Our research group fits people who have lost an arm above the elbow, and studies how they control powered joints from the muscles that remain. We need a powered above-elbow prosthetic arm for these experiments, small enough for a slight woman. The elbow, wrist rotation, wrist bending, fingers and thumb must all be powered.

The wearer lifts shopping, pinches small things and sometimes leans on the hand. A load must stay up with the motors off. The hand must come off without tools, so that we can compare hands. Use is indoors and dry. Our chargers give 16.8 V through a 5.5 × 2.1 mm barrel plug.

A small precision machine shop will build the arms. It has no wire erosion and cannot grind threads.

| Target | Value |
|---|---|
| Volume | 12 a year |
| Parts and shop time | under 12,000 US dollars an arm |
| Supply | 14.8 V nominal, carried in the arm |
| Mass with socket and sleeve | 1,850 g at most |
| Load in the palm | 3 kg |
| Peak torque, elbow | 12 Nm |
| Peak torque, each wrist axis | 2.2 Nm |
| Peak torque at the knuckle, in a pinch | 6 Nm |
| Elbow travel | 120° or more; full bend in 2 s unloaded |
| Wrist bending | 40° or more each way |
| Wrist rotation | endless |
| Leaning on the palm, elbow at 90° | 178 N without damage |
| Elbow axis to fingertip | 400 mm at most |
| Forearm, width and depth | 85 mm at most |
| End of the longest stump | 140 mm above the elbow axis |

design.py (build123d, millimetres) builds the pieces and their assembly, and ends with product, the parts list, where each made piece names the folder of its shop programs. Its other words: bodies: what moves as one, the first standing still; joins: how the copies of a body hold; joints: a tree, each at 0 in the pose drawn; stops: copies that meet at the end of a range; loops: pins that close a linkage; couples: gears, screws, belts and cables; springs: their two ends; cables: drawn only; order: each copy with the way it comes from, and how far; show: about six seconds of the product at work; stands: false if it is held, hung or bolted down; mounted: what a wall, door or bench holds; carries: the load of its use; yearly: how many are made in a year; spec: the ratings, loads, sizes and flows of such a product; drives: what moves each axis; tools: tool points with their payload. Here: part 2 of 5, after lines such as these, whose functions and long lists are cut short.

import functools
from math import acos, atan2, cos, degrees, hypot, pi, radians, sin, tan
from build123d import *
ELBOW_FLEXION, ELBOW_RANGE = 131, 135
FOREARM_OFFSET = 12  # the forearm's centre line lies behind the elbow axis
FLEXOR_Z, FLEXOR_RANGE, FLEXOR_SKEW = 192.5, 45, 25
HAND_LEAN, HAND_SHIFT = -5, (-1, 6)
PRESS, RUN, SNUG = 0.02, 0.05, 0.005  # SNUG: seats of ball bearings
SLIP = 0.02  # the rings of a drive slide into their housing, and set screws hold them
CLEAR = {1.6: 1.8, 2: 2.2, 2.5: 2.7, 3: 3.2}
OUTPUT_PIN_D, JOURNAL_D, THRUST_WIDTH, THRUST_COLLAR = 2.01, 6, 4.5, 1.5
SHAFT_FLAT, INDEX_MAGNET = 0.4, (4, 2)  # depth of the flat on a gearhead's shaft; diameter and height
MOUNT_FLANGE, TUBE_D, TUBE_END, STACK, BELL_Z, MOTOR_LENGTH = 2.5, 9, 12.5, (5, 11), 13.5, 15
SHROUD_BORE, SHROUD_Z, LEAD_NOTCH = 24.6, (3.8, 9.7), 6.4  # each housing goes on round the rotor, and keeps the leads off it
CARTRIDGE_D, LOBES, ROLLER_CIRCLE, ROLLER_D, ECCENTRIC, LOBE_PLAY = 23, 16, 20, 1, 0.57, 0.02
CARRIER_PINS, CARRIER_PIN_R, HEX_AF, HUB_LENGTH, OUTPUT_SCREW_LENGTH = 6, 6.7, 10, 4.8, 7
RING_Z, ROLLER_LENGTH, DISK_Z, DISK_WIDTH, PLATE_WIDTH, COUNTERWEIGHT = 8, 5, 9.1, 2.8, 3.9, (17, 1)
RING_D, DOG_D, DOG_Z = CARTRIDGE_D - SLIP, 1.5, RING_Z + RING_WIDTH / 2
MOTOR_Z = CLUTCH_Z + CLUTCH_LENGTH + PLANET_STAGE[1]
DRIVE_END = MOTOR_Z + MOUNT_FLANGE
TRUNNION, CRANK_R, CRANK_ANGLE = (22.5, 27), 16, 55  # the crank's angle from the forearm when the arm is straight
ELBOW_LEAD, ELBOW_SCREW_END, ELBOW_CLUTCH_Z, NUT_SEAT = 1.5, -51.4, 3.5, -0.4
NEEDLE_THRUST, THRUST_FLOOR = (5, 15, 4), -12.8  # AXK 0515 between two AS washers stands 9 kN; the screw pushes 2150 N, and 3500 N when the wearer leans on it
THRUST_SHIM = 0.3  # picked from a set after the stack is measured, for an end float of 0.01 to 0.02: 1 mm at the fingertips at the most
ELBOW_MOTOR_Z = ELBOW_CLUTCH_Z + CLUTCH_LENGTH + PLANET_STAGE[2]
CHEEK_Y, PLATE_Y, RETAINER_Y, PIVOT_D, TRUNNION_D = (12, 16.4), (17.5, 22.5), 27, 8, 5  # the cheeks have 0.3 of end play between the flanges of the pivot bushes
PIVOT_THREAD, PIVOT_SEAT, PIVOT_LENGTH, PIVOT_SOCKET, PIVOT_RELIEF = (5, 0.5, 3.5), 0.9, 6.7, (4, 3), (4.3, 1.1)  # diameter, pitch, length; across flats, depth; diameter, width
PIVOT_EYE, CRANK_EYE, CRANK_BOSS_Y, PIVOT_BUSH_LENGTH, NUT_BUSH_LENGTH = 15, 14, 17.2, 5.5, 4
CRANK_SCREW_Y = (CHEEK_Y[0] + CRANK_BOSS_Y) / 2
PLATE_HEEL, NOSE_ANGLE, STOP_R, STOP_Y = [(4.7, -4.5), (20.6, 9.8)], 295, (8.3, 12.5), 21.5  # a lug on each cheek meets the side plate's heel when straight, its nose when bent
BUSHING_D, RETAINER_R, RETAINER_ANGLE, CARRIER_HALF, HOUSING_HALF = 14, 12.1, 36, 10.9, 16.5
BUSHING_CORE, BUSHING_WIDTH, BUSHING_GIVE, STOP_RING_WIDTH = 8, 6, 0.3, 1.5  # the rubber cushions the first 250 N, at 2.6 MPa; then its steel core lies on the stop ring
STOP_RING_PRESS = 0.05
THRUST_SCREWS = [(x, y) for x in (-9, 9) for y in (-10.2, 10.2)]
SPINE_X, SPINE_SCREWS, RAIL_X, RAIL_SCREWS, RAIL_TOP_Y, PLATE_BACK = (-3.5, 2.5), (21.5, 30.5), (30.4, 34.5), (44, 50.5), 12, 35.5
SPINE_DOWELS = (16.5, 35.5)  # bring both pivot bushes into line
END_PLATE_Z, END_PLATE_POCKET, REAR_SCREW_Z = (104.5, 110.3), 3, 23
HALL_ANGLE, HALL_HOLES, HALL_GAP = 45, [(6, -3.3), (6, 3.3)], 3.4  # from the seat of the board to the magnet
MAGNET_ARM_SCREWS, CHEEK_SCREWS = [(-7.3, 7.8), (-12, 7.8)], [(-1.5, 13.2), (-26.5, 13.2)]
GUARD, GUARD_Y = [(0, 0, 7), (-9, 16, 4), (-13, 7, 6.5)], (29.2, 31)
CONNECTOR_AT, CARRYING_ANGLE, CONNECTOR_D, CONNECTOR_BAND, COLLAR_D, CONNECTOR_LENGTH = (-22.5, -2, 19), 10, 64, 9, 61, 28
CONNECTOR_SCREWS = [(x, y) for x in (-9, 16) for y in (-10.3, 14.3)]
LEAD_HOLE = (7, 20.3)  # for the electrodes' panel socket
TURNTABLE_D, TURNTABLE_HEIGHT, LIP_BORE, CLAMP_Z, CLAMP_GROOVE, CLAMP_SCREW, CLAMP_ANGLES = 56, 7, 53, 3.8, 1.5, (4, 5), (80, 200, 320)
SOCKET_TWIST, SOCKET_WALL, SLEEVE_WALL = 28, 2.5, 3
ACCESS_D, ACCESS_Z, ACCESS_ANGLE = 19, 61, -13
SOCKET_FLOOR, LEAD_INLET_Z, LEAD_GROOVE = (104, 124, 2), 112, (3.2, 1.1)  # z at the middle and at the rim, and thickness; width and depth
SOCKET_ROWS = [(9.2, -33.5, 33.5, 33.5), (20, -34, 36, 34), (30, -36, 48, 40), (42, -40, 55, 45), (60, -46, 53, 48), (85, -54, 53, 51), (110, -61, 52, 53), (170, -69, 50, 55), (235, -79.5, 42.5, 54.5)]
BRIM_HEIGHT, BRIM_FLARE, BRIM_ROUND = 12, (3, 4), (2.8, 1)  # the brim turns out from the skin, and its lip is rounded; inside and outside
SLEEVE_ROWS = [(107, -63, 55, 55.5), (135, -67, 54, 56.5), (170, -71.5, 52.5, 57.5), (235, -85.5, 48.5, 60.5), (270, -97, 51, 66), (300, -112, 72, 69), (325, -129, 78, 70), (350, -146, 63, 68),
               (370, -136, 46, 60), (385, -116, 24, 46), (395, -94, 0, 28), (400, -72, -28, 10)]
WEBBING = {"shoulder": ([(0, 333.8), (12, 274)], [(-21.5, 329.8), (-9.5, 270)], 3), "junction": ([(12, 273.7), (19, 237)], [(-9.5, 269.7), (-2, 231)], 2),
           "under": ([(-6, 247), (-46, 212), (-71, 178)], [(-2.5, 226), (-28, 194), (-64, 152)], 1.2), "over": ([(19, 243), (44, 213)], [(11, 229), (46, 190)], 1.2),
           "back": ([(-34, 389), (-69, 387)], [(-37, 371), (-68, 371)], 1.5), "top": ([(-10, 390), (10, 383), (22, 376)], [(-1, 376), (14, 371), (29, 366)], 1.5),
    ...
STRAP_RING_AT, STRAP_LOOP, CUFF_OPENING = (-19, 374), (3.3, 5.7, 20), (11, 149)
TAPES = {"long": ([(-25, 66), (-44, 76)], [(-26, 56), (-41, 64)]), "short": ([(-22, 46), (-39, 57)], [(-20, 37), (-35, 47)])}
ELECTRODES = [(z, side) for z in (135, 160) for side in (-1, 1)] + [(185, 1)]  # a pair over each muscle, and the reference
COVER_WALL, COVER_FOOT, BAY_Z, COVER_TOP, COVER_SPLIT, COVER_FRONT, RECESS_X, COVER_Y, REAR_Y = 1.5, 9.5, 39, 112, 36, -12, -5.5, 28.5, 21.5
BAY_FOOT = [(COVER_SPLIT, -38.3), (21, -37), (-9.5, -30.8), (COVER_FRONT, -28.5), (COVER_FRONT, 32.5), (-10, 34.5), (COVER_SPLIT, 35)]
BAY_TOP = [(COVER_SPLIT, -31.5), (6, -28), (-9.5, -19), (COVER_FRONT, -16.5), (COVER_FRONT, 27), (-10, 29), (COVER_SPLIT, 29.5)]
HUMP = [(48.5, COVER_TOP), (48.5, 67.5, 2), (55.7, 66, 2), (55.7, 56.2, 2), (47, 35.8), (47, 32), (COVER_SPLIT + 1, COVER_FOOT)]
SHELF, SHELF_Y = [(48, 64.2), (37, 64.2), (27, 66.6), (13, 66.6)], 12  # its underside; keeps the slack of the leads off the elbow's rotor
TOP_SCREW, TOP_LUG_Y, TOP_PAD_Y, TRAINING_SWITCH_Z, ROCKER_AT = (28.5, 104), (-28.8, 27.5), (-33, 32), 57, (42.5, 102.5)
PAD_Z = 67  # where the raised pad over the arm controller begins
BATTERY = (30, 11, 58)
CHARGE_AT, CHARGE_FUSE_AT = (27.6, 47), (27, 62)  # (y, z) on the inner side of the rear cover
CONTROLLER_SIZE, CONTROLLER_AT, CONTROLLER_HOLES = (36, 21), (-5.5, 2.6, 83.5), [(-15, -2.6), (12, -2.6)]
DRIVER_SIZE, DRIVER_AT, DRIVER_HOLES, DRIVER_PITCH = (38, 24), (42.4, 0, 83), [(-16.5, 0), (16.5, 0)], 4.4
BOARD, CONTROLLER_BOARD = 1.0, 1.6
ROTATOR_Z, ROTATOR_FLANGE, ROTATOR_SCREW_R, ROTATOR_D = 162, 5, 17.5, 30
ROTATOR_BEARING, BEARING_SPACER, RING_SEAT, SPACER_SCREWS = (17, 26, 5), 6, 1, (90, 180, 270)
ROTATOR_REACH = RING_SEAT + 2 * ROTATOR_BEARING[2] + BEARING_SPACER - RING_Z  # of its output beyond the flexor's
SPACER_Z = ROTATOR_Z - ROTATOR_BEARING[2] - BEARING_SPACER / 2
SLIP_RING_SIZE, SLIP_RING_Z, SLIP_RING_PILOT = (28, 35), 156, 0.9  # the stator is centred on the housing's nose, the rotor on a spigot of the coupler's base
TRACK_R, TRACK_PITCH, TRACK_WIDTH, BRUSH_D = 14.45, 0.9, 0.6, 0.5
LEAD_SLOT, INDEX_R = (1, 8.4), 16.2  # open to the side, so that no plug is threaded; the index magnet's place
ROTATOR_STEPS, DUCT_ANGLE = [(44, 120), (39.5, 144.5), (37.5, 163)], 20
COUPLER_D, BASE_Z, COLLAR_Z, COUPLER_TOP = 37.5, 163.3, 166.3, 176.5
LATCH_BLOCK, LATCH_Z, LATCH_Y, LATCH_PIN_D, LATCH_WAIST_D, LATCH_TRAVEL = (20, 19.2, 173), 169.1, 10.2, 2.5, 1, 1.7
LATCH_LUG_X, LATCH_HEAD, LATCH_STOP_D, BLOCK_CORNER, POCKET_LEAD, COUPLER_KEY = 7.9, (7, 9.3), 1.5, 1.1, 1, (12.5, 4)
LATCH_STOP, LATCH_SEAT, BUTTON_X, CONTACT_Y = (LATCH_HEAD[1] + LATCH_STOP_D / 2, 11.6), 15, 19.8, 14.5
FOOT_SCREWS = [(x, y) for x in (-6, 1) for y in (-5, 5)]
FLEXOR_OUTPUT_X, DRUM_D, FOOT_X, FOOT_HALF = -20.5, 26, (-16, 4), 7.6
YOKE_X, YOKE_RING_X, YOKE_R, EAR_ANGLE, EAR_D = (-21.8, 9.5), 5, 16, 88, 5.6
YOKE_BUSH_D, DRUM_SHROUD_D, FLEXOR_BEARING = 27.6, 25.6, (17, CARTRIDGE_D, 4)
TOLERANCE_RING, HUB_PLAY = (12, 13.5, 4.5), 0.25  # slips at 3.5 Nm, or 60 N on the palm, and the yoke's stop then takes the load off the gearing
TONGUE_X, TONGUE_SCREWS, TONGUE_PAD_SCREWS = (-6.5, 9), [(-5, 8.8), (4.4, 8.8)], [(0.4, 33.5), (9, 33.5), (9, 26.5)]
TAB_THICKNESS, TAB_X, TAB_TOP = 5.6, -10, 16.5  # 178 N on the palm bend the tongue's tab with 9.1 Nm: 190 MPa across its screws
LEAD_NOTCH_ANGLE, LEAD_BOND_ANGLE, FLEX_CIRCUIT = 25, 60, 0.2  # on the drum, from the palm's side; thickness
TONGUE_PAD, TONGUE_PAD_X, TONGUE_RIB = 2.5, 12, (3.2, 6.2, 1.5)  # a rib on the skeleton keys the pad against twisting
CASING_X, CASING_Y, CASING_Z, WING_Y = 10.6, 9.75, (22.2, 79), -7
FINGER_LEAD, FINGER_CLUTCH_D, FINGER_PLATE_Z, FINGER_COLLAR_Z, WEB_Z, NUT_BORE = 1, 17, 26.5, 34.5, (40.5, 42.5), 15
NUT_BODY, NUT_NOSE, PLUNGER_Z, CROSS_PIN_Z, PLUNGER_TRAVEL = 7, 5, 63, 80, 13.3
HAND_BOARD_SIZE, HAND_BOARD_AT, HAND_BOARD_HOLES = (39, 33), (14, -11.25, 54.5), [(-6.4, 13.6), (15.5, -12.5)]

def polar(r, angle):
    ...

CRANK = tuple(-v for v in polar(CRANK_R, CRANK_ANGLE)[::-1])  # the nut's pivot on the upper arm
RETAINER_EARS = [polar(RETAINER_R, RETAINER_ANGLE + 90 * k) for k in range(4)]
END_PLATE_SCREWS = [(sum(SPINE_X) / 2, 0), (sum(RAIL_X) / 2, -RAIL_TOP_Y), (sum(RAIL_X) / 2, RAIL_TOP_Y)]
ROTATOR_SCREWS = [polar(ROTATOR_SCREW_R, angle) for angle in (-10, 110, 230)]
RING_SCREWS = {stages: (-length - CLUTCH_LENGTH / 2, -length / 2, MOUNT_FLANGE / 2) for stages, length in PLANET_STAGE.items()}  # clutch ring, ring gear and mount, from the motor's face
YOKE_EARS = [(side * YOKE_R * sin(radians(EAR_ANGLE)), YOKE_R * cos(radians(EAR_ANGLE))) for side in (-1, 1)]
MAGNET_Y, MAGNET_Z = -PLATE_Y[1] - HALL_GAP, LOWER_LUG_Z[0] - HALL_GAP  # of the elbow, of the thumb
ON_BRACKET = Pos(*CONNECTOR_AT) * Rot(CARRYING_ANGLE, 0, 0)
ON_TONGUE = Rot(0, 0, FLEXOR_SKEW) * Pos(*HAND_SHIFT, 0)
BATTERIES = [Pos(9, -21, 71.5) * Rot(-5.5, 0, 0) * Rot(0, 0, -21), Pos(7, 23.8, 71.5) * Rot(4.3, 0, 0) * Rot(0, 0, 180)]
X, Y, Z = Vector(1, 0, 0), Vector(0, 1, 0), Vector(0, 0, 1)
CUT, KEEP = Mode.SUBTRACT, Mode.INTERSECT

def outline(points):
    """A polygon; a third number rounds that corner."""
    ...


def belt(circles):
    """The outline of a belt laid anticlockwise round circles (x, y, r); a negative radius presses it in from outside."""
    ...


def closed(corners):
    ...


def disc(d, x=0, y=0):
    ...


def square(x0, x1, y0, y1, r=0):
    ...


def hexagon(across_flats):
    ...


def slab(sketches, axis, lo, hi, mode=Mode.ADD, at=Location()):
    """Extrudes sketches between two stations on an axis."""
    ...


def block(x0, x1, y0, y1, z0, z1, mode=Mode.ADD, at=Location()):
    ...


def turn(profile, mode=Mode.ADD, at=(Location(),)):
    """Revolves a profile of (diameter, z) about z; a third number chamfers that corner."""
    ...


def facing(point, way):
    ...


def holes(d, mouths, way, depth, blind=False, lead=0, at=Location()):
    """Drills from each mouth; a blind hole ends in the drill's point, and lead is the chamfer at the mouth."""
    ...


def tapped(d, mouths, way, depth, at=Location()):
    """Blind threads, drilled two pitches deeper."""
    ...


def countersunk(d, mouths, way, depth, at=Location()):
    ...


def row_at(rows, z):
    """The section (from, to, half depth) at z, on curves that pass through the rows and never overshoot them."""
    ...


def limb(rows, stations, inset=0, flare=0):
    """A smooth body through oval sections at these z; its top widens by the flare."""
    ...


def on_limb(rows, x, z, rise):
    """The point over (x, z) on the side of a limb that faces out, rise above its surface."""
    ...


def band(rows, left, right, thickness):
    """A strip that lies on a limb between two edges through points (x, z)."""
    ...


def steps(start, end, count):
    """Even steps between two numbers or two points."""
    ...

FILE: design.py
# ---------------------------------------------------------------- upper arm


def make_socket_connector():
    """Stays in the socket, and takes the turntable from below."""
    with BuildPart() as connector:  # the groove keys the socket's resin
        turn([(TURNTABLE_D, 0, 0.5), (CONNECTOR_D, 0, 0.8), (CONNECTOR_D, CONNECTOR_BAND), (COLLAR_D - 2.5, CONNECTOR_BAND), (COLLAR_D - 2.5, CONNECTOR_BAND + 3), (COLLAR_D, CONNECTOR_BAND + 3),
              (COLLAR_D, CONNECTOR_LENGTH, 0.5), (COLLAR_D - 2.5, CONNECTOR_LENGTH), (COLLAR_D - 2.5, 14), (LIP_BORE, 14), (LIP_BORE, TURNTABLE_HEIGHT), (TURNTABLE_D, TURNTABLE_HEIGHT)])
        for angle in CLAMP_ANGLES:
            holes(CLAMP_SCREW[0], [(*polar(CONNECTOR_D / 2, angle), CLAMP_Z)], -Vector(*polar(1, angle)), 5)
    return connector.part


def make_turntable():
    """Stays on the upper bracket; the cones of the connector's set screws bear on the upper flank of its groove."""
    d, groove = TURNTABLE_D - RUN, CLAMP_Z - 0.2
    with BuildPart() as table:
        turn([(0, 0), (d, 0, 0.3), (d, groove - CLAMP_GROOVE), (d - 2 * CLAMP_GROOVE, groove), (d, groove + CLAMP_GROOVE), (d, TURNTABLE_HEIGHT, 0.3), (0, TURNTABLE_HEIGHT)])
        slab(square(-20, 24.8, -2.5, 6, 3.2), "z", 0, TURNTABLE_HEIGHT, CUT)  # way for the end of the screw
        holes(8, [(*LEAD_HOLE, 0)], Z, TURNTABLE_HEIGHT)
        holes(CLEAR[3], [(*p, 0) for p in CONNECTOR_SCREWS], Z, TURNTABLE_HEIGHT)
    return table.part


def make_electrode_socket():
    """M8 panel socket, IEC 61076-2-104, with its plug; its flange lies at z = 0."""
    with BuildPart() as socket:
        turn([(0, -4.5), (8, -4.5, 0.5), (8, 0), (9.6, 0), (9.6, 2), (8, 2), (8, 3.5), (9.6, 3.5, 0.3), (9.6, 11, 0.3), (8, 11), (8, 20), (5, 26), (0, 26)])
    return socket.part


def on_socket(z, side, inset, y=0):
    """A point under the socket's outer face, over the triceps (-1) or the biceps (1)."""
    return row_at(SOCKET_ROWS, z)[side > 0] - side * inset, y, z


def make_socket():
    """A floor closes the limb's cup; the hollow under it holds the electrodes' plug and the slack of its leads, and the hole in front vents it."""
    start, end = SOCKET_ROWS[0][0], SOCKET_ROWS[-1][0]
    (low, rim, thickness), (width, depth) = SOCKET_FLOOR, LEAD_GROOVE
    left, right, _ = row_at(SOCKET_ROWS, rim)
    r, cup = (right - left) / 2 + 4, [*steps(74, 194, 7), 208, *steps(end - BRIM_HEIGHT - 6, end - 3, 6)]
    dish = closed([[Vector(x * r, low + (rim - low) * x * x - drop) for x in run] for run, drop in (((0, 0.5, 1), thickness), ((1, 0.5, 0), 0))])
    with BuildPart() as socket:
        add(limb(SOCKET_ROWS, [*steps(start, 60, 7), *cup, end], flare=BRIM_FLARE[1]))
        add(limb(SOCKET_ROWS, [*steps(CONNECTOR_LENGTH + 1, 60, 5), *cup, end + 1], SOCKET_WALL + 0.3, BRIM_FLARE[0]), mode=CUT)
        for k, radius in enumerate(BRIM_ROUND):
            lip = socket.faces().filter_by(Plane.XY).sort_by(Axis.Z)[-1]
            fillet((lip.inner_wires()[0], lip.outer_wire())[k].edges(), radius)
        with BuildPart():
            add(Pos((left + right) / 2, 0, 0) * Solid.revolve(Plane.XZ * dish, 360, Axis.Z))
            add(limb(SOCKET_ROWS, steps(low - 5, rim + 5, 3), SOCKET_WALL / 2), mode=KEEP)
        holes(COLLAR_D + 0.3, [(0, 0, 0)], Z, CONNECTOR_LENGTH + 3)
        holes(ACCESS_D, [(*polar(30, ACCESS_ANGLE), ACCESS_Z)], Vector(*polar(1, ACCESS_ANGLE)), 40)
        for side in (-1, 1):  # the leads lie in a groove outside, under the sleeve, and go in below the floor
            run = steps(LEAD_INLET_Z, max(z for z, s in ELECTRODES if s == side), 4)
            slab(outline([on_socket(z, side, inset)[::2] for inset, zs in ((depth, run), (-2, run[::-1])) for z in zs]), "y", -width / 2, width / 2, CUT)
            slab(square(-width / 2 - 0.2, width / 2 + 0.2, LEAD_INLET_Z - 4, LEAD_INLET_Z + 1, 1), "x", on_socket(LEAD_INLET_Z, side, 6)[0], on_socket(LEAD_INLET_Z, side, -2)[0], CUT)
        turn([(0, -6), (5, -6), (5, 0), (10.4, 0), (10.4, 3), (0, 3)], CUT, electrode_places())
    return socket.part


def electrode_places():
    """On the inside of the socket over the biceps and the triceps, with z toward the skin."""
    return [facing(on_socket(z, side, SOCKET_WALL), -side * X) for z, side in ELECTRODES]


def make_electrode():
    with BuildPart() as electrode:
        turn([(0, -1.2), (5, -1.2), (5, 0), (10, 0), (10, 0.8), (8, 2), (4.5, 2.8), (0, 3)])
    return electrode.part


def make_sleeve():
    """Neoprene shoulder sleeve, open toward the neck and chest; its cuff is stretched over the socket."""
    start, end = SLEEVE_ROWS[0][0], SLEEVE_ROWS[-1][0]
    with BuildPart() as sleeve:
        add(limb(SLEEVE_ROWS, [*steps(start, 370, 28), 378, 385, 391, 396, end]))
        add(limb(SLEEVE_ROWS, [*steps(start - 1, 370, 28), 378, 385, end - 8], SLEEVE_WALL), mode=CUT)
        slab(outline([(90, 245), (30, 275, 40), (5, 360, 60), (8, 440), (90, 440)]), "x", -200, 200, CUT)
        slab(disc(24, *CUFF_OPENING), "y", -80, 0, CUT)
    return sleeve.part


def make_strap_ring():
    with BuildPart() as ring:
        slab(square(-16, 16, -6.5, 6.5, 4.5), "z", 0, 3)
        slab(square(-13, 13, -3.5, 3.5, 1.5), "z", 0, 3, CUT)
        fillet(ring.edges().filter_by(Plane.XY), 1.2)
    return ring.part


def strap_ring_place():
    (x, z), rise = STRAP_RING_AT, 0.8
    seat = on_limb(SLEEVE_ROWS, x, z, rise)
    return Plane(seat, x_dir=on_limb(SLEEVE_ROWS, x + 0.1, z + 0.015, rise) - seat, z_dir=on_limb(SLEEVE_ROWS, x, z, rise + 1) - seat).location


def make_webbing(name):
    """Straps, tabs and seams on the sleeve. The chest strap, which goes on round the wearer's body, ends where it leaves the sleeve"""
    with BuildPart() as webbing:
        add(band(SLEEVE_ROWS, *WEBBING[name]))
    return webbing.part


def make_tape(name):
    """Patches on the socket, below the electrodes."""
    left, right = TAPES[name]
    with BuildPart() as tape:
        add(band(SOCKET_ROWS, left, right, 0.5))
    return tape.part


def stop_lug():
    """Lies against the side plate's heel when the arm is straight, and against its nose when fully bent."""
    (inner, outer), (a, b) = STOP_R, (Vector(*p) for p in PLATE_HEEL)
    flank = [Vector(*polar(r, NOSE_ANGLE - ELBOW_RANGE)[::-1]) for r in STOP_R]
    along = (b - a).normalized()
    foot = a - along * a.dot(along)
    heel = [foot + along * (r * r - foot.length**2) ** 0.5 for r in (inner, 19)]
    corners = [[heel[0], (heel[0] + flank[0]).normalized() * inner, flank[0]], [flank[1]], [Vector(15, -10.7)], [Vector(20.4, 4.4)], [heel[1]]]
    return closed([[-p for p in corner] for corner in corners])


def make_upper_bracket():
    """Two cheeks with the elbow's pivots and the nut's, on a foot that leans by the carrying angle; x is forward, z up the arm."""
    with BuildPart() as bracket:
        slab(belt([(0, 0, PIVOT_EYE / 2), (5, 9.8, -3.2), (1.8, 19, 0), (1.8, 25, 0), (-36, 25, 0), (-33, 12.5, 3), (-26.8, 0, -5), (*CRANK, CRANK_EYE / 2), (-2.8, -10.5, -3.2)]), "y", -CHEEK_Y[1], CHEEK_Y[1])
        for side in (-1, 1):
            slab(belt([(*CRANK, CRANK_EYE / 2 - 0.5), (-9.3, -1.9, -1.6), (-8.4, 1.3, 0)]), "y", side * CHEEK_Y[0], side * CRANK_BOSS_Y)
            slab(stop_lug(), "y", side * CHEEK_Y[0], side * STOP_Y)
        block(-40, 10, -CHEEK_Y[0], CHEEK_Y[0], -20, 9.5, CUT)
        slab(square(-6, 33, -7, 9, 3.2), "z", -14, 1, CUT, ON_BRACKET)
        block(-50, 50, -40, 40, 0, 20, CUT, ON_BRACKET)
        tapped(3, [(*p, 0) for p in CONNECTOR_SCREWS], -Z, 5.8, ON_BRACKET)
        for side in (-1, 1):
            holes(PIVOT_D + SLIP, [(0, side * CHEEK_Y[1], 0)], -side * Y, PIVOT_SEAT)
            holes(PIVOT_THREAD[0], [(0, side * CHEEK_Y[1], 0)], -side * Y, 5)
            holes(PIVOT_D - PRESS, [(CRANK[0], side * CRANK_BOSS_Y, CRANK[1])], -side * Y, 6, lead=0.2)
            holes(2.5, [(CRANK[0], side * CRANK_SCREW_Y, CRANK[1])], -Z, CRANK_EYE)
            tapped(2, [(x, side * STOP_Y, z) for x, z in MAGNET_ARM_SCREWS], -side * Y, 5.6)
            holes(4.9, [(x, side * CHEEK_Y[1], z) for x, z in CHEEK_SCREWS], -side * Y, 1.5)
            tapped(2.5, [(x, side * (CHEEK_Y[1] - 1.5), z) for x, z in CHEEK_SCREWS], -side * Y, 4.7)
    return bracket.part


def make_elbow_pivot():
    """A shoulder screw without a head: its journal starts at z = 0, on the floor of the cheek's counterbore."""
    (d, _, length), (key, depth), (neck, width) = PIVOT_THREAD, PIVOT_SOCKET, PIVOT_RELIEF
    with BuildPart() as pivot:
        turn([(0, -length), (d, -length, 0.3), (d, -width), (neck, -width), (neck, 0), (PIVOT_D, 0), (PIVOT_D, PIVOT_LENGTH, 0.3), (0, PIVOT_LENGTH)])
        slab(hexagon(key), "z", PIVOT_LENGTH - depth, PIVOT_LENGTH, CUT)
    return pivot.part


def make_nut_pivot():
    """Pressed into the cheek, where a dog screw in its groove keeps it from walking; the M3 thread draws it. z is the distance from the arm's middle."""
    start, groove, neck = CHEEK_Y[0] - NUT_BUSH_LENGTH - 0.1, (DOG_D + RUN) / 2, PIVOT_D - 1.5
    with BuildPart() as pivot:
        turn([(0, start), (PIVOT_D, start, 0.3), (PIVOT_D, CRANK_SCREW_Y - groove), (neck, CRANK_SCREW_Y - groove), (neck, CRANK_SCREW_Y + groove), (PIVOT_D, CRANK_SCREW_Y + groove),
              (PIVOT_D, CRANK_BOSS_Y, 0.2), (0, CRANK_BOSS_Y)])
        tapped(3, [(0, 0, CRANK_BOSS_Y)], -Z, 4.5)
    return pivot.part


def make_magnet_arm():
    """Reaches round the side plate and holds the magnet over the elbow's Hall sensor."""
    (x0, z), (x1, _) = MAGNET_ARM_SCREWS
    with BuildPart() as arm:
        slab(belt([(x0, z, 2.6), (x1, z, 2.6)]), "y", -31, -STOP_Y)
        slab(belt([(0, 0, 4.5), (x0, z, 2.8), (x1, z, 2.8)]), "y", -31, -27.5)
        slab(disc(8), "y", -27.5, MAGNET_Y)
        holes(3.1, [(0, MAGNET_Y, 0)], -Y, 2)
        holes(2.3, [(x0, -31, z), (x1, -31, z)], Y, 15)
        holes(4.1, [(x0, -31, z), (x1, -31, z)], Y, 2.5)
    return arm.part


def make_cable_guard():
    """Covers the loop of the electrodes' cable on the inner side of the elbow."""
    (x0, z), (x1, _) = MAGNET_ARM_SCREWS
    inner, outer = GUARD_Y
    with BuildPart() as guard:
        slab(belt(GUARD), "y", PLATE_Y[1] + 1, outer)
        slab(belt([(u, v, r - COVER_WALL) for u, v, r in GUARD]), "y", PLATE_Y[1], inner, CUT)
        block(-9, 10, PLATE_Y[1], inner, -10, 25, CUT)
        slab(belt([(x0, z, 2.6), (x1, z, 2.6)]), "y", STOP_Y, inner)
        holes(2.3, [(x0, outer, z), (x1, outer, z)], -Y, 15)
        holes(4.1, [(x0, outer, z), (x1, outer, z)], -Y, 2.5)
    return guard.part


# ---------------------------------------------------------------- elbow and forearm frame


def hall_holes():
    return [(Rot(0, 0, HALL_ANGLE) * Pos(*p)).position for p in HALL_HOLES]

def make_side_plate():
    tx, tz = TRUNNION
    with BuildPart() as plate:
        slab(outline([(0, -1), PLATE_HEEL[0], (*PLATE_HEEL[1], 8), (PLATE_BACK, 12.5, 3), (PLATE_BACK, 38.5), (RAIL_X[0], 38.5, 1.6), (RAIL_X[0], 54), (24.5, 54, 1), (24.5, 40.5, 3), (SPINE_X[0], 40.5, 2),
                      (SPINE_X[0], COVER_FOOT - 0.4, 1.6), (-8.5, COVER_FOOT - 0.4, 2), *(polar(r, NOSE_ANGLE)[::-1] for r in (STOP_R[1], 3))]), "y", -2.5, 2.5)
        slab(disc(PIVOT_EYE), "y", -2.5, 2.5)
        for side in (-1, 1):
            holes(PIVOT_D + 2, [(0, side * 2.5, 0)], -side * Y, 2.5, lead=0.3)
            holes(BUSHING_D, [(tx, side * 2.5, tz)], -side * Y, 2.5, lead=0.3)
        holes(2.5 + SLIP, [(sum(SPINE_X) / 2, -2.5, z) for z in SPINE_DOWELS], Y, 5)
        holes(3, [(tx + x, -2.5, tz + z) for x, z in RETAINER_EARS], Y, 5)
        holes(CLEAR[3], [(sum(SPINE_X) / 2, -2.5, z) for z in SPINE_SCREWS], Y, 5)
        holes(1.6, [(p.X, -2.5, p.Y) for p in hall_holes()], Y, 5)
        holes(2.5, [(RAIL_X[0], 0, z) for z in RAIL_SCREWS], -X, 7)
        tapped(2.5, [(PLATE_BACK, 0, REAR_SCREW_Z)], -X, 4.4)
    return plate.part


@functools.cache
def make_flanged_bush(bore, flange, length):
    """The back of its flange lies at z = 0; the length includes the flange."""
    with BuildPart() as bush:
        turn([(bore + RUN, -0.95, 0.2), (flange, -0.95), (flange, 0), (bore + 2 + PRESS, 0), (bore + 2 + PRESS, length - 1, 0.3), (bore + RUN, length - 1)])
    return bush.part


def make_rubber_bushing():
    """z = 0 is the inner face of the side plate."""
    bore, start, end = TRUNNION_D + RUN, STOP_RING_WIDTH, STOP_RING_WIDTH + BUSHING_WIDTH
    with BuildPart() as bushing:
        turn([(bore, -0.95), (BUSHING_CORE, -0.95), (BUSHING_CORE, start), (BUSHING_D, start), (BUSHING_D, end), (BUSHING_CORE, end), (BUSHING_CORE, end + 0.4), (bore, end + 0.4)])
    return bushing.part


def make_stop_ring():
    bore, d = BUSHING_CORE + 2 * BUSHING_GIVE, BUSHING_D + STOP_RING_PRESS
    with BuildPart() as ring:
        turn([(bore, 0), (d, 0), (d, STOP_RING_WIDTH, 0.2), (bore, STOP_RING_WIDTH)])
    return ring.part


def make_bushing_retainer(way=1):
    """A closed cap over the bushing; two tall ears carry the cover; z points outward."""
    height = RETAINER_Y - PLATE_Y[1]
    ears = [(x, way * y) for x, y in RETAINER_EARS]
    with BuildPart() as retainer:
        slab(disc(18), "z", 0, height)
        for k, (x, y) in enumerate(ears):
            slab(belt([(0, 0, 3), (x, y, 3)]), "z", 0, 2.5 if k % 2 else height)
        holes(BUSHING_D + 0.1, [(0, 0, 0)], Z, PLATE_Y[0] + STOP_RING_WIDTH + BUSHING_WIDTH - PLATE_Y[1])
        holes(10, [(0, 0, 0)], Z, height - 1.2)
        holes(CLEAR[3], [(*p, 0) for p in ears], Z, height)
    return retainer.part


def make_spine():
    """The bridge between the side plates and the front rail of the frame."""
    x, half = sum(SPINE_X) / 2, PLATE_Y[0]
    posts = [(CONTROLLER_AT[1] + v, CONTROLLER_AT[2] + u) for u, v in CONTROLLER_HOLES]
    with BuildPart() as spine:
        slab(outline([(-half, 14), (half, 14), (half, 38), (4, 38, 4), (4, END_PLATE_Z[0]), (-4, END_PLATE_Z[0]), (-4, 38, 4), (-half, 38)]), "x", *SPINE_X)
        slab([disc(4.5, *p) for p in posts], "x", CONTROLLER_AT[0], SPINE_X[0])
        for side in (-1, 1):
            tapped(3, [(x, side * half, z) for z in SPINE_SCREWS], -side * Y, 6)
            holes(2.5 - PRESS, [(x, side * half, z) for z in SPINE_DOWELS], -side * Y, 4.6, blind=True, lead=0.3)
        tapped(2, [(CONTROLLER_AT[0], *p) for p in posts], X, 4)
        tapped(2.5, [(x, 0, END_PLATE_Z[0])], -Z, 6)
    return spine.part


def make_rear_rail():
    y, top, half = sum(PLATE_Y) / 2, END_PLATE_Z[0], (RAIL_X[1] - RAIL_X[0]) / 2
    with BuildPart() as rail:
        slab(outline([(y - 2.5, 40.2), (y + 2.5, 40.2), (y + 2.5, 60, 10), (RAIL_TOP_Y + 3, 96, 10), (RAIL_TOP_Y + 3, top), (RAIL_TOP_Y - 3, top), (RAIL_TOP_Y - 3, 95, 10), (y - 2.5, 59, 10)]), "x", -half, half)
        holes(CLEAR[2.5], [(-half, y, z) for z in RAIL_SCREWS], X, 2 * half)
        tapped(2.5, [(0, RAIL_TOP_Y, top)], -Z, 5)
    return rail.part


def make_end_plate():
    lo, hi = END_PLATE_Z
    back = PLATE_BACK - FOREARM_OFFSET
    with BuildPart() as plate:
        slab(belt([(0, 0, 20.3), (back - 3, -13, 3), (back - 3, 13, 3)]), "z", lo, hi)
        holes(20, [(0, 0, lo)], Z, hi - lo)
        slab([disc(26), disc(7, END_PLATE_SCREWS[0][0] - FOREARM_OFFSET)], "z", hi - END_PLATE_POCKET, hi, CUT)  # room for the rotator's rotor
        slab(square(14.5, 30, *LEAD_SLOT, 2.2), "z", lo, hi, CUT)  # way for the leads of the rotator and the hand
        countersunk(2.5, [(x - FOREARM_OFFSET, y, hi - END_PLATE_POCKET * (y == 0)) for x, y in END_PLATE_SCREWS], -Z, hi - lo)
        holes(2.5, [(*p, lo) for p in ROTATOR_SCREWS], Z, hi - lo)
    return plate.part


def make_transmission_housing():
    """z runs along the screw from the trunnions toward the motor."""
    seat, end = (ELBOW_MOTOR_Z + z for z in SHROUD_Z)
    with BuildPart() as housing:
        slab(square(-13, 13, -HOUSING_HALF, HOUSING_HALF, 3), "z", -5, 5)
        slab(disc(DRUM_D), "z", 5, end)
        holes(SHROUD_BORE, [(0, 0, end)], -Z, end - seat)
        holes(CARTRIDGE_D, [(0, 0, seat)], -Z, seat - ELBOW_CLUTCH_Z, lead=0.3)
        block(-LEAD_NOTCH / 2, LEAD_NOTCH / 2, 0, DRUM_D, ELBOW_MOTOR_Z + MOUNT_FLANGE, end, CUT)
        holes(7 - SNUG, [(0, 0, ELBOW_CLUTCH_Z)], -Z, 3)  # with run-out for the reamer
        holes(NEEDLE_THRUST[0] + 0.5, [(0, 0, -5)], Z, 10)
        holes(NEEDLE_THRUST[1] + 0.1, [(0, 0, -5)], Z, NEEDLE_THRUST[2] + 0.5, lead=0.3)
        tapped(3, [(*p, -5) for p in THRUST_SCREWS], Z, 6.3)
        holes(2, [(0, -DRUM_D / 2, ELBOW_MOTOR_Z + z) for z in RING_SCREWS[2]], Y, 3)
        for side in (-1, 1):
            holes(TRUNNION_D - PRESS, [(0, side * HOUSING_HALF, 0)], -side * Y, 6, blind=True, lead=0.3)
    return housing.part


def make_thrust_housing():
    bore, d, width = NEEDLE_THRUST
    with BuildPart() as housing:
        slab(square(-13, 13, -14.2, 14.2, 3), "z", -7.5, -5)
        slab(disc(d + 3), "z", THRUST_FLOOR, -7.5)
        holes(d + 0.1, [(0, 0, -5)], -Z, THRUST_COLLAR + width + THRUST_SHIM - 0.5, lead=0.3)
        holes(bore + 0.5, [(0, 0, -5)], -Z, 8)
        countersunk(3, [(*p, -7.5) for p in THRUST_SCREWS], Z, 2.5)
    return housing.part


def make_elbow_screw():
    top, collar = ELBOW_CLUTCH_Z + 4.2, -4.5
    with BuildPart() as screw:
        turn([(0, ELBOW_SCREW_END), (5, ELBOW_SCREW_END, 0.5), (5, collar - THRUST_COLLAR), (14, collar - THRUST_COLLAR), (14, collar), (5, collar), (5, 0.9), (4 + SNUG, 0.9), (4 + SNUG, top, 0.2), (0, top)])
    return screw.part


def make_roller_nut():
    """Its threaded nose starts at z = 0."""
    with BuildPart() as nut:
        turn([(5.1, -NUT_BODY), (NUT_BORE - 0.2, -NUT_BODY, 0.4), (NUT_BORE - 0.2, 0), (10, 0), (10, NUT_NOSE, 0.4), (5.1, NUT_NOSE)])
    return nut.part


def make_nut_carrier():
    """Pivots on the upper arm at z = 0; its hood slides over the thrust housing when the arm is straight."""
    half = CARRIER_HALF
    with BuildPart() as carrier:
        slab(square(-10.4, 10.4, -half, half, 1.5), "z", -8, 12)
        holes(NEEDLE_THRUST[1] + 3.6, [(0, 0, 12)], -Z, 5.4)
        holes(15.2, [(0, 0, 12)], -Z, 12 - NUT_SEAT)
        holes(10, [(0, 0, -8)], Z, 8)
        for side in (-1, 1):
            holes(PIVOT_D + 2, [(0, side * half, 0)], -side * Y, 4.6, lead=0.3)
    return carrier.part


# ---------------------------------------------------------------- forearm covers and what they carry


def bay(inset, back):
    """The battery bays between their foot and their top; outside, both rims are bevelled."""
    sections, bevel = [], 0 if inset else 1.2
    for z, more in [(BAY_Z, bevel)] * (not inset) + [(BAY_Z + inset + bevel, inset), (COVER_TOP - inset - bevel, inset)] + [(COVER_TOP, bevel)] * (not inset):
        points = BAY_FOOT if z < (BAY_Z + COVER_TOP) / 2 else BAY_TOP
        moved = [(back if x == COVER_SPLIT else x + inset * (1 if x == COVER_FRONT else 0.45 * (x < 0)), y - more * (0.45 if x == COVER_FRONT and inset else 1.05) * (1 if y > 0 else -1)) for x, y in points]
        sections.append(Wire.make_polygon([(x, y, z) for x, y in moved]))
    return Solid.make_loft(sections, ruled=True)


def cuff(inset, back):
    """The cover's foot: set back for the socket connector, with a ridge on the inner side for the cables."""
    y, front, recess = COVER_Y - inset, COVER_FRONT + inset, RECESS_X + inset
    return outline([(back, -y), (recess + 1.5, -y), (recess, 1.5 - y), (recess, 17 + inset), (front, 21 + inset), (front, y), (back, y)])


def pad_outline(inset):
    return outline([(COVER_FRONT + 0.5 + inset, -11 + inset), (COVER_FRONT + 0.5 + inset, 15.5 - inset), (COVER_FRONT - 2.5 + inset, 12.5 - inset / 2), (COVER_FRONT - 2.5 + inset, -8.5 + inset / 2)])


def make_front_cover():
    w, (tx, tz), (sx, sz) = COVER_WALL, TRUNNION, TOP_SCREW
    with BuildPart() as cover:
        add(bay(0, COVER_SPLIT))
        slab(cuff(0, COVER_SPLIT), "z", COVER_FOOT, BAY_Z + 0.5)
        slab(pad_outline(0), "z", PAD_Z, COVER_TOP)
        slab(outline([(COVER_FRONT, PAD_Z), (COVER_FRONT - 3, PAD_Z + 3), (COVER_FRONT - 3, PAD_Z)]), "y", -12, 16, CUT)  # the pad's end is bevelled like its sides
        slab(outline([(COVER_FRONT, BAY_Z), (COVER_FRONT + 1.4, BAY_Z), (COVER_FRONT, BAY_Z + 1.4)]), "y", -31, 21, CUT)  # and so is the rim of the recess
        slab(square(13, COVER_SPLIT, 97.5, COVER_TOP), "y", *TOP_PAD_Y)  # pads for the top screws
        add(bay(w, COVER_SPLIT + 1), mode=CUT)
        slab(cuff(w, COVER_SPLIT + 1), "z", COVER_FOOT - 1, BAY_Z + 2, CUT)
        slab(pad_outline(w), "z", PAD_Z + 2 * w, COVER_TOP - w, CUT)
        with BuildPart():  # a flat bed for each battery
            for place in BATTERIES:
                block(-BATTERY[0] / 2 + 2, BATTERY[0] / 2 - 4, -BATTERY[1] / 2 - 6, -BATTERY[1] / 2, -26, 26, at=place)
            add(bay(w / 2, COVER_SPLIT), mode=KEEP)
        for place in BATTERIES:
            block(-BATTERY[0] / 2 - 0.3, BATTERY[0] / 2 + 0.3, -BATTERY[1] / 2, BATTERY[1] / 2, -BATTERY[2] / 2 - 0.3, BATTERY[2] / 2 + 0.3, CUT, place)
        for y, out in zip(TOP_LUG_Y, TOP_PAD_Y):
            slab(square(sx - 4, COVER_SPLIT, sz - 3, COVER_TOP), "y", y, out)
        half = ROTATOR_STEPS[0][0] / 2 + 0.3
        slab(belt([(FOREARM_OFFSET, 0, half), (50, 0, half)]), "z", COVER_TOP - 2, COVER_TOP + 1, CUT)
        holes(19, [(tx, -30, tz)], Y, 60)
        holes(CLEAR[3] + 0.2, [(tx + x, -35, tz + z) for x, z in RETAINER_EARS[::2]] + [(sx, -35, sz)], Y, 70)
        slab(belt([(23, 70, 1.5), (23, 84, 1.5)]), "y", -40, -29, CUT)  # slots for battery straps
        slab(belt([(23, 70, 1.5), (23, 84, 1.5)]), "y", 29, 40, CUT)
        slab([belt([(-19, 66, 1.2), (-17, 81, 1.2)]), belt([(26, 67, 1.2), (25, 82, 1.2)])], "x", -15, -9.5, CUT)
        slab(square(-8, 11, TRAINING_SWITCH_Z - 7, TRAINING_SWITCH_Z + 7, 6), "x", -15, -9, CUT)
    return cover.part


def make_rear_cover():
    w, (sx, sz), back = COVER_WALL, TOP_SCREW, COVER_SPLIT + COVER_WALL
    inner = [(47, COVER_TOP - w), (47, 66.3, 2), (54.2, 64.7, 1), (54.2, 56.5, 1), (45.5, 36.1), (45.5, 32.4), (COVER_SPLIT - 0.7, COVER_FOOT), (20, COVER_FOOT), (20, COVER_TOP - w)]
    posts = [(u, DRIVER_AT[2] + v) for u, v in DRIVER_HOLES]
    with BuildPart() as cover:
        slab(outline([(BAY_FOOT[0][1], BAY_Z), (BAY_FOOT[-1][1], BAY_Z), (BAY_TOP[-1][1], COVER_TOP), (BAY_TOP[0][1], COVER_TOP)]), "x", COVER_SPLIT, back)
        slab(outline([(COVER_SPLIT, COVER_FOOT), (COVER_SPLIT, COVER_TOP), *HUMP]), "y", -REAR_Y, REAR_Y)
        for side in (-1, 1):  # a blend between the flange and the box
            slab(outline([(back, side * REAR_Y), (back + 3.5, side * REAR_Y), (back, side * (REAR_Y + 3.5))]), "z", 60, 93)
        slab(outline(inner), "y", w - REAR_Y, REAR_Y - w, CUT)
        slab(outline([*SHELF, *((x, z + 1.2) for x, z in SHELF[:0:-1]), (45, SHELF[0][1] + 1.2), (SHELF[0][0], 67.5)]), "y", -SHELF_Y, SHELF_Y)
        block(18, COVER_SPLIT, -22.2, 22.2, COVER_TOP - w, COVER_TOP)
        holes(ROTATOR_STEPS[0][0] + 0.6, [(FOREARM_OFFSET, 0, COVER_TOP)], -Z, 2)
        block(18, 26, -25, 25, COVER_TOP - 2, COVER_TOP, CUT)
        block(18, 27, -4.5, 4.5, COVER_TOP - 2, COVER_TOP, CUT, Pos(FOREARM_OFFSET, 0, 0) * Rot(0, 0, DUCT_ANGLE))
        for y0, y1 in ((TOP_LUG_Y[0], -19.5), (18.6, TOP_LUG_Y[1])):  # lugs for the top screws
            block(sx - 3.5, COVER_SPLIT, y0, y1, sz - 2.6, sz + 3.5)
        holes(2.3, [(sx, -35, sz)], Y, 70)
        for side in (-1, 1):
            y = side * sum(PLATE_Y) / 2
            slab(disc(5.4, y, REAR_SCREW_Z), "x", PLATE_BACK, 40)
            holes(5, [(40, y, REAR_SCREW_Z)], X, 5)
            holes(CLEAR[2.5], [(PLATE_BACK, y, REAR_SCREW_Z)], X, 6)
        slab([disc(5, *p) for p in posts], "x", DRIVER_AT[0] + BOARD, 47.5)
        holes(1.7, [(40, *p) for p in posts], X, 10)
        slab(square(ROCKER_AT[0] - 4.2, ROCKER_AT[0] + 4.2, ROCKER_AT[1] - 6.6, ROCKER_AT[1] + 6.6), "y", 18, REAR_Y + 1, CUT)
        holes(8.3, [(back, *CHARGE_AT)], -X, w)
    return cover.part


def make_battery():
    with BuildPart() as battery:
        Box(*BATTERY)
        fillet(battery.edges().filter_by(Axis.Z), 2)
    return battery.part


def make_charging_socket():
    """Panel socket for a 5.5 x 2.1 barrel plug, IEC 60130-10; its flange lies at z = 0."""
    with BuildPart() as socket:
        turn([(0, -13), (6.5, -13), (6.5, -8), (8, -8), (8, 0), (10, 0), (10, 2, 0.3), (5.7, 2), (5.7, -7), (2, -7), (2, 0.5, 0.4), (0, 0.5)])
    return socket.part


def make_charging_fuse():
    """Sleeved, in the socket's plus lead; z = 0 lies on the cover."""
    with BuildPart() as fuse:
        slab(square(-2.5, 2.5, -4.5, 4.5, 1), "z", 0, 2.5)
    return fuse.part


def barbs(half):
    """The sprung wings of a panel switch, which catch behind the cover's wall."""
    return outline([(half + 0.6, -COVER_WALL - 0.05), (-half - 0.6, -COVER_WALL - 0.05), (-half, -4.5), (half, -4.5)])


def make_training_switch():
    with BuildPart() as switch:
        slab(square(-11, 11, -8.8, 8.8, 8), "z", 0, 2.5)
        fillet(switch.edges().group_by(Axis.Z)[-1], 1.5)
        slab(square(-9.4, 9.4, -6.9, 6.9, 6), "z", -5, 0)
        slab(barbs(6.9), "x", -2.5, 2.5)
        block(10, 12.6, -3.5, 3.5, 0, 1.2)  # the bezel's tab
        turn([(0, 2.5), (7.5, 2.5), (6, 3.6), (0, 3.6)], at=[Pos(-5, 0, 0)])
        holes(1, [(1.5, 0, 2.5)], -Z, 0.8)  # the lamp's window
    return switch.part


def make_rocker_switch():
    with BuildPart() as switch:
        block(-4.1, 4.1, -6.5, 6.5, -9, 0)
        slab(barbs(6.5), "x", -2.5, 2.5)
        block(-4.9, 4.9, -7.5, 7.5, 0, 1.5)
        slab(outline([(-5, 1.5), (5, 1.5), (5, 4), (-5, 2.2)]), "x", -3, 3)
        slab([square(-1.5, 1.5, y - 0.25, y + 0.25) for y in (-4, 0, 4)], "z", -13, -9)
    return switch.part


def make_board(size, screws, d, thickness=BOARD):
    with BuildPart() as board:
        slab(square(-size[0] / 2, size[0] / 2, -size[1] / 2, size[1] / 2, 2), "z", 0, thickness)
        holes(d, [(*p, 0) for p in screws], Z, thickness)
    return board.part


def make_arm_controller():
    return make_board(CONTROLLER_SIZE, CONTROLLER_HOLES, 2.2, CONTROLLER_BOARD)


def make_motor_driver():
    return make_board(DRIVER_SIZE, DRIVER_HOLES, 2.4)


def make_hand_controller():
    return make_board(HAND_BOARD_SIZE, HAND_BOARD_HOLES, 2.2)


def make_hall_board():
    """The sensor lies at the origin."""
    with BuildPart() as board:
        slab(square(-3, 15, -5.5, 5.5, 1.5), "z", 0, BOARD)
        holes(1.8, [(*p, 0) for p in HALL_HOLES], Z, BOARD)
    return board.part


# ---------------------------------------------------------------- wrist rotator and coupler


def make_rotator_housing():
    """Bearings and cycloid go in from the front; clutch, gear and motor from the foot."""
    foot, origin, nose = END_PLATE_Z[1], ROTATOR_Z - ROTATOR_REACH, SLIP_RING_SIZE[0]
    seat, shoulder, bore = origin - MOTOR_Z - SHROUD_Z[0], origin - RING_Z, ROTATOR_BEARING[1] - SNUG
    with BuildPart() as housing:
        turn([(SHROUD_BORE, foot, 0.4), (41, foot), (41, foot + ROTATOR_FLANGE, 0.4), (ROTATOR_D, foot + ROTATOR_FLANGE), (ROTATOR_D, SLIP_RING_Z), (nose, SLIP_RING_Z), (nose, ROTATOR_Z, 0.3),
              (bore, ROTATOR_Z, 0.3), (bore, shoulder), (CARTRIDGE_D, shoulder, 0.3), (CARTRIDGE_D, seat, 0.3), (SHROUD_BORE, seat)])
        holes(CLEAR[2.5], [(*p, foot) for p in ROTATOR_SCREWS], Z, ROTATOR_FLANGE)
        block(0, 25, *LEAD_SLOT, foot, origin - DRIVE_END, CUT)  # the motor's leads and the bus leave here
        holes(2, [(-ROTATOR_D / 2, 0, origin - MOTOR_Z - z) for z in RING_SCREWS[1]], X, 5)
        holes(2.5, [(-ROTATOR_D / 2, 0, origin - DOG_Z)], X, 5)
        for angle in SPACER_SCREWS:
            holes(2.5, [(*polar(ROTATOR_D / 2, angle), SPACER_Z)], -Vector(*polar(1, angle)), 4)
        holes(2, [(0, 20.5, foot + 2.5)], -Y, 9)
    return housing.part


def make_rotator_cover():
    (d0, z0), (d1, z1), (d2, z2), foot = *ROTATOR_STEPS, END_PLATE_Z[1]
    duct = Rot(0, 0, DUCT_ANGLE)
    with BuildPart() as cover:
        turn([(0, foot), (d0, foot), (d0, z0 - 1), (d1, z0 + 1), (d1, z1 - 0.6), (d2, z1 + 0.6), (d2, z2), (0, z2)])
        slab(square(15, 22, -4, 4, 1.5), "z", foot, z2 - 2, at=duct)
        turn([(0, foot), (41.3, foot), (41.3, z0 - 2), (d1 - 2.4, z0 + 0.3), (d1 - 2.4, z1 - 1), (35.4, z1), (35.4, z2), (0, z2)], CUT)
        slab(square(15, 20.9, -2.7, 2.7, 1), "z", foot, z2 - 3.5, CUT, duct)
        countersunk(2, [(0, d0 / 2, foot + 2.5)], -Y, 3)
    return cover.part


def make_slip_ring_stator():
    """Two sprung contacts for each of the four tracks."""
    bore, d = SLIP_RING_SIZE
    with BuildPart() as stator:
        turn([(bore + RUN, 0), (d, 0), (d, 4.5), (bore + RUN, 4.5)])
        slab([disc(BRUSH_D, *polar(TRACK_R + TRACK_PITCH * k, 20 + 12 * k + side)) for k in range(4) for side in (0, 180)], "z", 4.5, 6.05)
    return stator.part


def make_index_switch():
    """Hall switch in a flat TO-92 case, on the rim of the slip ring's stator."""
    with BuildPart() as switch:
        block(17, 20.5, -2, 2, 0, 1.5)
        holes(SLIP_RING_SIZE[1], [(0, 0, 0)], Z, 1.5)
    return switch.part


def make_slip_ring_rotor():
    bore, d = SLIP_RING_SIZE
    with BuildPart() as rotor:
        turn([(bore + RUN, 0), (d, 0), (d, -1), (bore + RUN, -1)])
        for k in range(4):
            inner, outer = (2 * (TRACK_R + TRACK_PITCH * k) + side * TRACK_WIDTH for side in (-1, 1))
            turn([(inner, -1), (outer, -1), (outer, -1.2), (inner, -1.2)])
    return rotor.part


def contact_outline(grow=0):
    return belt([(-4.2, CONTACT_Y, 1.6 + grow), (4.2, CONTACT_Y, 1.6 + grow)])


def make_contact_block(live):
    """One half of the four-way contact of the coupler; it meets the other at z = 0. The live half has sunk sockets, in which the other's pins slide."""
    pins = [disc(1 + RUN * live, 2.54 * (k - 1.5), CONTACT_Y) for k in range(4)]
    with BuildPart() as contact:
        slab(contact_outline(), "z", 0, -3 if live else 3)
        slab(pins, "z", -2.7 if live else -2.4, 0, CUT if live else Mode.ADD)
    return contact.part


def make_coupler_base():
    """The rotator's output: a block takes the torque, and its key lets the hand on one way only; the ramps of its four lugs push the latch pins aside."""
    (length, width, top), (key_x, key_width) = LATCH_BLOCK, COUPLER_KEY
    neck, hook, pilot = LATCH_Y - LATCH_PIN_D / 2 - 0.1, LATCH_Z + 1.15, BASE_Z - SLIP_RING_PILOT
    relief = [(length, COLLAR_Z), (length, hook), (LATCH_LUG_X, hook), (LATCH_LUG_X, hook + 0.5), (LATCH_HEAD[1] + 0.15, top)]
    with BuildPart() as base:
        turn([(0, ROTATOR_Z), (19, ROTATOR_Z), (19, pilot), (SLIP_RING_SIZE[0], pilot, 0.2), (SLIP_RING_SIZE[0], BASE_Z), (COUPLER_D, BASE_Z), (COUPLER_D, COLLAR_Z), (0, COLLAR_Z)])
        slab(square(-length / 2, length / 2, -width / 2, width / 2, BLOCK_CORNER), "z", COLLAR_Z, top)
        slab(square(0, key_x, -key_width / 2, key_width / 2, 1.8), "z", COLLAR_Z, top - 0.5)
        for side in (-1, 1):
            slab(outline(relief + [(-x, z) for x, z in relief[::-1]]), "y", side * neck, side * 11, CUT)
        slab(hexagon(HEX_AF + RUN), "z", ROTATOR_Z, top, CUT)
        holes(15.4, [(0, 0, top)], -Z, top - ROTATOR_Z - HUB_LENGTH)
        slab(contact_outline(0.05), "z", pilot, COLLAR_Z, CUT)
        holes(INDEX_MAGNET[0] + 0.1, [(*polar(INDEX_R, DUCT_ANGLE), COLLAR_Z)], -Z, INDEX_MAGNET[1] + 0.1)
    return base.part


def latch_pocket(grow=0):
    x, y = (size / 2 + 0.05 + grow for size in LATCH_BLOCK[:2])
    return square(-x, x, -y, y, BLOCK_CORNER + grow)


def make_coupler_collar():
    top, (key_x, key_width) = LATCH_BLOCK[2], COUPLER_KEY
    with BuildPart() as collar:
        turn([(0, COLLAR_Z), (COUPLER_D + 1, COLLAR_Z, 0.3), (COUPLER_D + 1, top + 0.3), (COUPLER_D - 2, top + 0.3), (COUPLER_D - 2, top + 1.3), (COUPLER_D, top + 1.3), (COUPLER_D, COUPLER_TOP, 0.3), (0, COUPLER_TOP)])
        slab(latch_pocket(), "z", COLLAR_Z, top + 0.2, CUT)
        extrude(Pos(0, 0, COLLAR_Z) * latch_pocket(POCKET_LEAD), POCKET_LEAD, dir=Z, taper=45, mode=CUT)
        slab(square(0, key_x + 0.3, -key_width / 2 - 0.3, key_width / 2 + 0.3, 1.6), "z", COLLAR_Z, top + 0.2, CUT)
        slab(outline([(9, -key_width / 2 - 2.6), (11.3, -key_width / 2 - 0.3), (11.3, key_width / 2 + 0.3), (9, key_width / 2 + 2.6)]), "z", COLLAR_Z, top + 0.2, CUT)  # clears the key's root
        slab(contact_outline(0.05), "z", COLLAR_Z, COUPLER_TOP, CUT)  # the contact's lead and plug pass here
        countersunk(2.5, [(*p, top + 0.2) for p in FOOT_SCREWS], Z, 4)
        for side in (-1, 1):
            holes(LATCH_PIN_D + RUN, [(side * 20, y, LATCH_Z) for y in (-LATCH_Y, LATCH_Y)], -side * X, 16)
            holes(4, [(side * 20, y, LATCH_Z) for y in (-LATCH_Y, LATCH_Y)], -side * X, 20 - LATCH_SEAT)
            holes(LATCH_STOP_D + RUN, [(side * LATCH_STOP[0], y, COLLAR_Z) for y in (-LATCH_STOP[1], LATCH_STOP[1])], Z, COUPLER_TOP - COLLAR_Z)
    return collar.part


def make_latch_pin():
    """Its head lies under a lug of the base; pressed in, its waist lets the lug pass. Head and shank never leave their bore."""
    start, waist = LATCH_HEAD
    shank = waist + LATCH_STOP_D + LATCH_TRAVEL
    with BuildPart() as pin:
        turn([(0, start), (LATCH_PIN_D, start, 0.2), (LATCH_PIN_D, waist), (LATCH_WAIST_D, waist), (LATCH_WAIST_D, shank), (LATCH_PIN_D, shank), (LATCH_PIN_D, 22.4, 0.2), (0, 22.4)])
    return pin.part


def make_release_button():
    with BuildPart() as button:
        slab(closed([[Vector(BUTTON_X, -12.6)], [Vector(21.8, -12.6), Vector(23.8, 0), Vector(21.8, 12.6)], [Vector(BUTTON_X, 12.6)], [Vector(BUTTON_X, 8.6), Vector(21.9, 0), Vector(BUTTON_X, -8.6)]]), "z", -3.3, 3.3)
        holes(LATCH_PIN_D - PRESS, [(BUTTON_X, y, 0) for y in (-LATCH_Y, LATCH_Y)], X, 5)
    return button.part


# ---------------------------------------------------------------- wrist flexor


def make_flexor_drum():
    """Stands on the coupler; the flanks of its foot stop the yoke. The leads are bonded to its thin end, which shrouds the rotor."""
    start, motor, floor = FLEXOR_OUTPUT_X - 1, FLEXOR_OUTPUT_X + MOTOR_Z, COUPLER_TOP - FLEXOR_Z
    seat, end = (motor + z for z in SHROUD_Z)
    with BuildPart() as drum:
        slab(disc(DRUM_D), "x", start, seat)
        slab(disc(DRUM_SHROUD_D), "x", seat, end)
        block(*FOOT_X, -FOOT_HALF, FOOT_HALF, floor, -5)
        holes(SHROUD_BORE, [(end, 0, 0)], -X, end - seat)
        holes(CARTRIDGE_D, [(seat, 0, 0)], -X, seat - FLEXOR_OUTPUT_X, lead=0.3)
        holes(20.6, [(start, 0, 0)], X, 2)
        block(motor + MOUNT_FLANGE, end, 0, DRUM_D, -LEAD_NOTCH / 2, LEAD_NOTCH / 2, CUT, Rot(LEAD_NOTCH_ANGLE, 0, 0))
        tapped(2.5, [(*p, floor) for p in FOOT_SCREWS], Z, 3.5)
        holes(2, [(motor + z, 0, floor) for z in RING_SCREWS[1]], Z, 6)
        holes(2.5, [(FLEXOR_OUTPUT_X + DOG_Z, 0, floor)], Z, 6)
    return drum.part

def make_flexor_hub():
    face = FLEXOR_OUTPUT_X - HUB_LENGTH
    with BuildPart() as hub:
        slab(disc(DRUM_D), "x", face, YOKE_X[0])
        slab(disc(18.6), "x", YOKE_X[0], FLEXOR_OUTPUT_X)
        for ear in YOKE_EARS:
            slab(belt([(0, 0, 6), (*ear, EAR_D / 2)]), "x", YOKE_X[0] - 3, YOKE_X[0])
        holes(TOLERANCE_RING[1], [(FLEXOR_OUTPUT_X, 0, 0)], -X, HUB_LENGTH, lead=0.3)
        holes(CLEAR[2.5], [(face, *ear) for ear in YOKE_EARS], X, 6)
    return hub.part


def make_flexor_yoke():
    """A bridge over the drum, with a bushed ring that runs on its far end and a flat for the hand's tongue."""
    (y, z), r = YOKE_EARS[1], EAR_D / 2
    with BuildPart() as yoke:
        slab(belt([(y, z, r), (0, 0.2, 15.4), (-YOKE_R + 2, 10.5, 2), (-YOKE_R, z + r, 0), (-y, z, 0), (-y, z - r, 0), (-11, z - r, 0), (11, z - r, 0)]), "x", *YOKE_X)
        slab(disc(EAR_D, -y, z), "x", *YOKE_X)
        slab(disc(30.4), "x", YOKE_RING_X, YOKE_X[1])
        holes(YOKE_BUSH_D, [(YOKE_X[1], 0, 0)], -X, YOKE_X[1] - YOKE_RING_X - 0.5, lead=0.3)
        holes(DRUM_D + 0.6, [(YOKE_X[0], 0, 0)], X, YOKE_X[1] - YOKE_X[0])
        tapped(2.5, [(YOKE_X[0], *ear) for ear in YOKE_EARS], X, 6)
        tapped(1.6, [(YOKE_X[1], *ear) for ear in YOKE_EARS], -X, 4.6)
        holes(3, [(x, -YOKE_R, z) for x, z in TONGUE_SCREWS], Y, 8, at=Rot(0, HAND_LEAN, 0))
    return yoke.part


def make_yoke_bush():
    length = YOKE_X[1] - YOKE_RING_X - 0.5
    with BuildPart() as bush:
        turn([(DRUM_D + 0.12, 0, 0.2), (YOKE_BUSH_D + 2 * PRESS, 0, 0.2), (YOKE_BUSH_D + 2 * PRESS, length), (DRUM_D + 0.12, length)])
    return bush.part


def make_motor_cap():
    """Turns with the yoke, round the drum's leads, which pass through two windows as wide as its swing."""
    start = YOKE_X[1]
    along = [Rot(0, 90, 0)]
    with BuildPart() as cap:
        turn([(0, start), (30, start), (30, 21, 0.8), (27.2, 21), (27.2, 26.3, 1), (21, 26.3), (21, 28, 0.7), (0, 28)], at=along)
        slab([disc(EAR_D, *ear) for ear in YOKE_EARS], "x", start, start + 2)
        turn([(0, start), (27.8, start), (27.8, 19.8), (25, 20.2), (25, 25.3), (18, 25.3), (18, 26.8), (0, 26.8)], CUT, along)
        with BuildPart():  # walls behind the pockets of the screws
            slab([disc(4.9, *ear) for ear in YOKE_EARS], "x", start, 20.5)
            slab(disc(29), "x", start, 21, KEEP)
        holes(3.3, [(start + 2, *ear) for ear in YOKE_EARS], X, 18)
        holes(CLEAR[1.6] + 0.1, [(start, *ear) for ear in YOKE_EARS], X, 3)
        holes(1.5, [(26, *polar(r, 360 * k / n)) for r, n in ((0, 1), (3, 6), (6, 12)) for k in range(n)], X, 3)
        for middle, half in ((-68, FLEXOR_RANGE + 6), (88, FLEXOR_RANGE + 10)):  # in from the coupler, and out to the hand
            slab(outline([(0, 0), *(polar(25, middle + k * half) for k in (-1, 0, 1))]), "x", start + 2.5, 19.5, CUT)
    return cap.part


def make_tongue():
    """Joins the yoke to the back of the skeleton, round the finger gear."""
    back = -YOKE_R - TAB_THICKNESS
    with BuildPart() as tongue:
        slab(outline([(back, 4.6), (-YOKE_R, 4.6), (-YOKE_R, 13, 2), (-10.5, 18, 2), (-10.5, 22.8, 1.6), (3, 22.8), (3, 37), (-8, 37), (back, 14, 6)]), "x", TAB_X, TONGUE_PAD_X)
        block(TAB_X, TONGUE_X[0], -30, 10, TAB_TOP, 40, CUT)  # room for the pinion
        slab(square(TONGUE_X[1], 20, 0, 20.5, 3.2), "y", -30, 10, CUT)  # room for the motor cap
        block(-30, 30, -CASING_Y, 20, 20, 40, CUT, ON_TONGUE)
        block(TONGUE_RIB[0] - SLIP / 2, TONGUE_RIB[1] + SLIP / 2, -CASING_Y - TONGUE_RIB[2] - 0.1, 20, 21.4, 40, CUT, ON_TONGUE)
        slab(square(-30, -2.8, 21.4, 50, 3.2), "y", -30, 0, CUT, ON_TONGUE)  # room for the finger motor
        countersunk(3, [(x, back, z) for x, z in TONGUE_SCREWS], Y, TAB_THICKNESS)
        holes(CLEAR[3], [(x, -CASING_Y, z) for x, z in TONGUE_PAD_SCREWS], -Y, 3, at=ON_TONGUE)
        holes(5.8, [(x, -CASING_Y - TONGUE_PAD, z) for x, z in TONGUE_PAD_SCREWS], -Y, 16, at=ON_TONGUE)
    return tongue.part


# ---------------------------------------------------------------- hand: skeleton and finger drive


def hand_board_screws():
    x, _, z = HAND_BOARD_AT
    return [(x + u, z + v) for u, v in HAND_BOARD_HOLES]
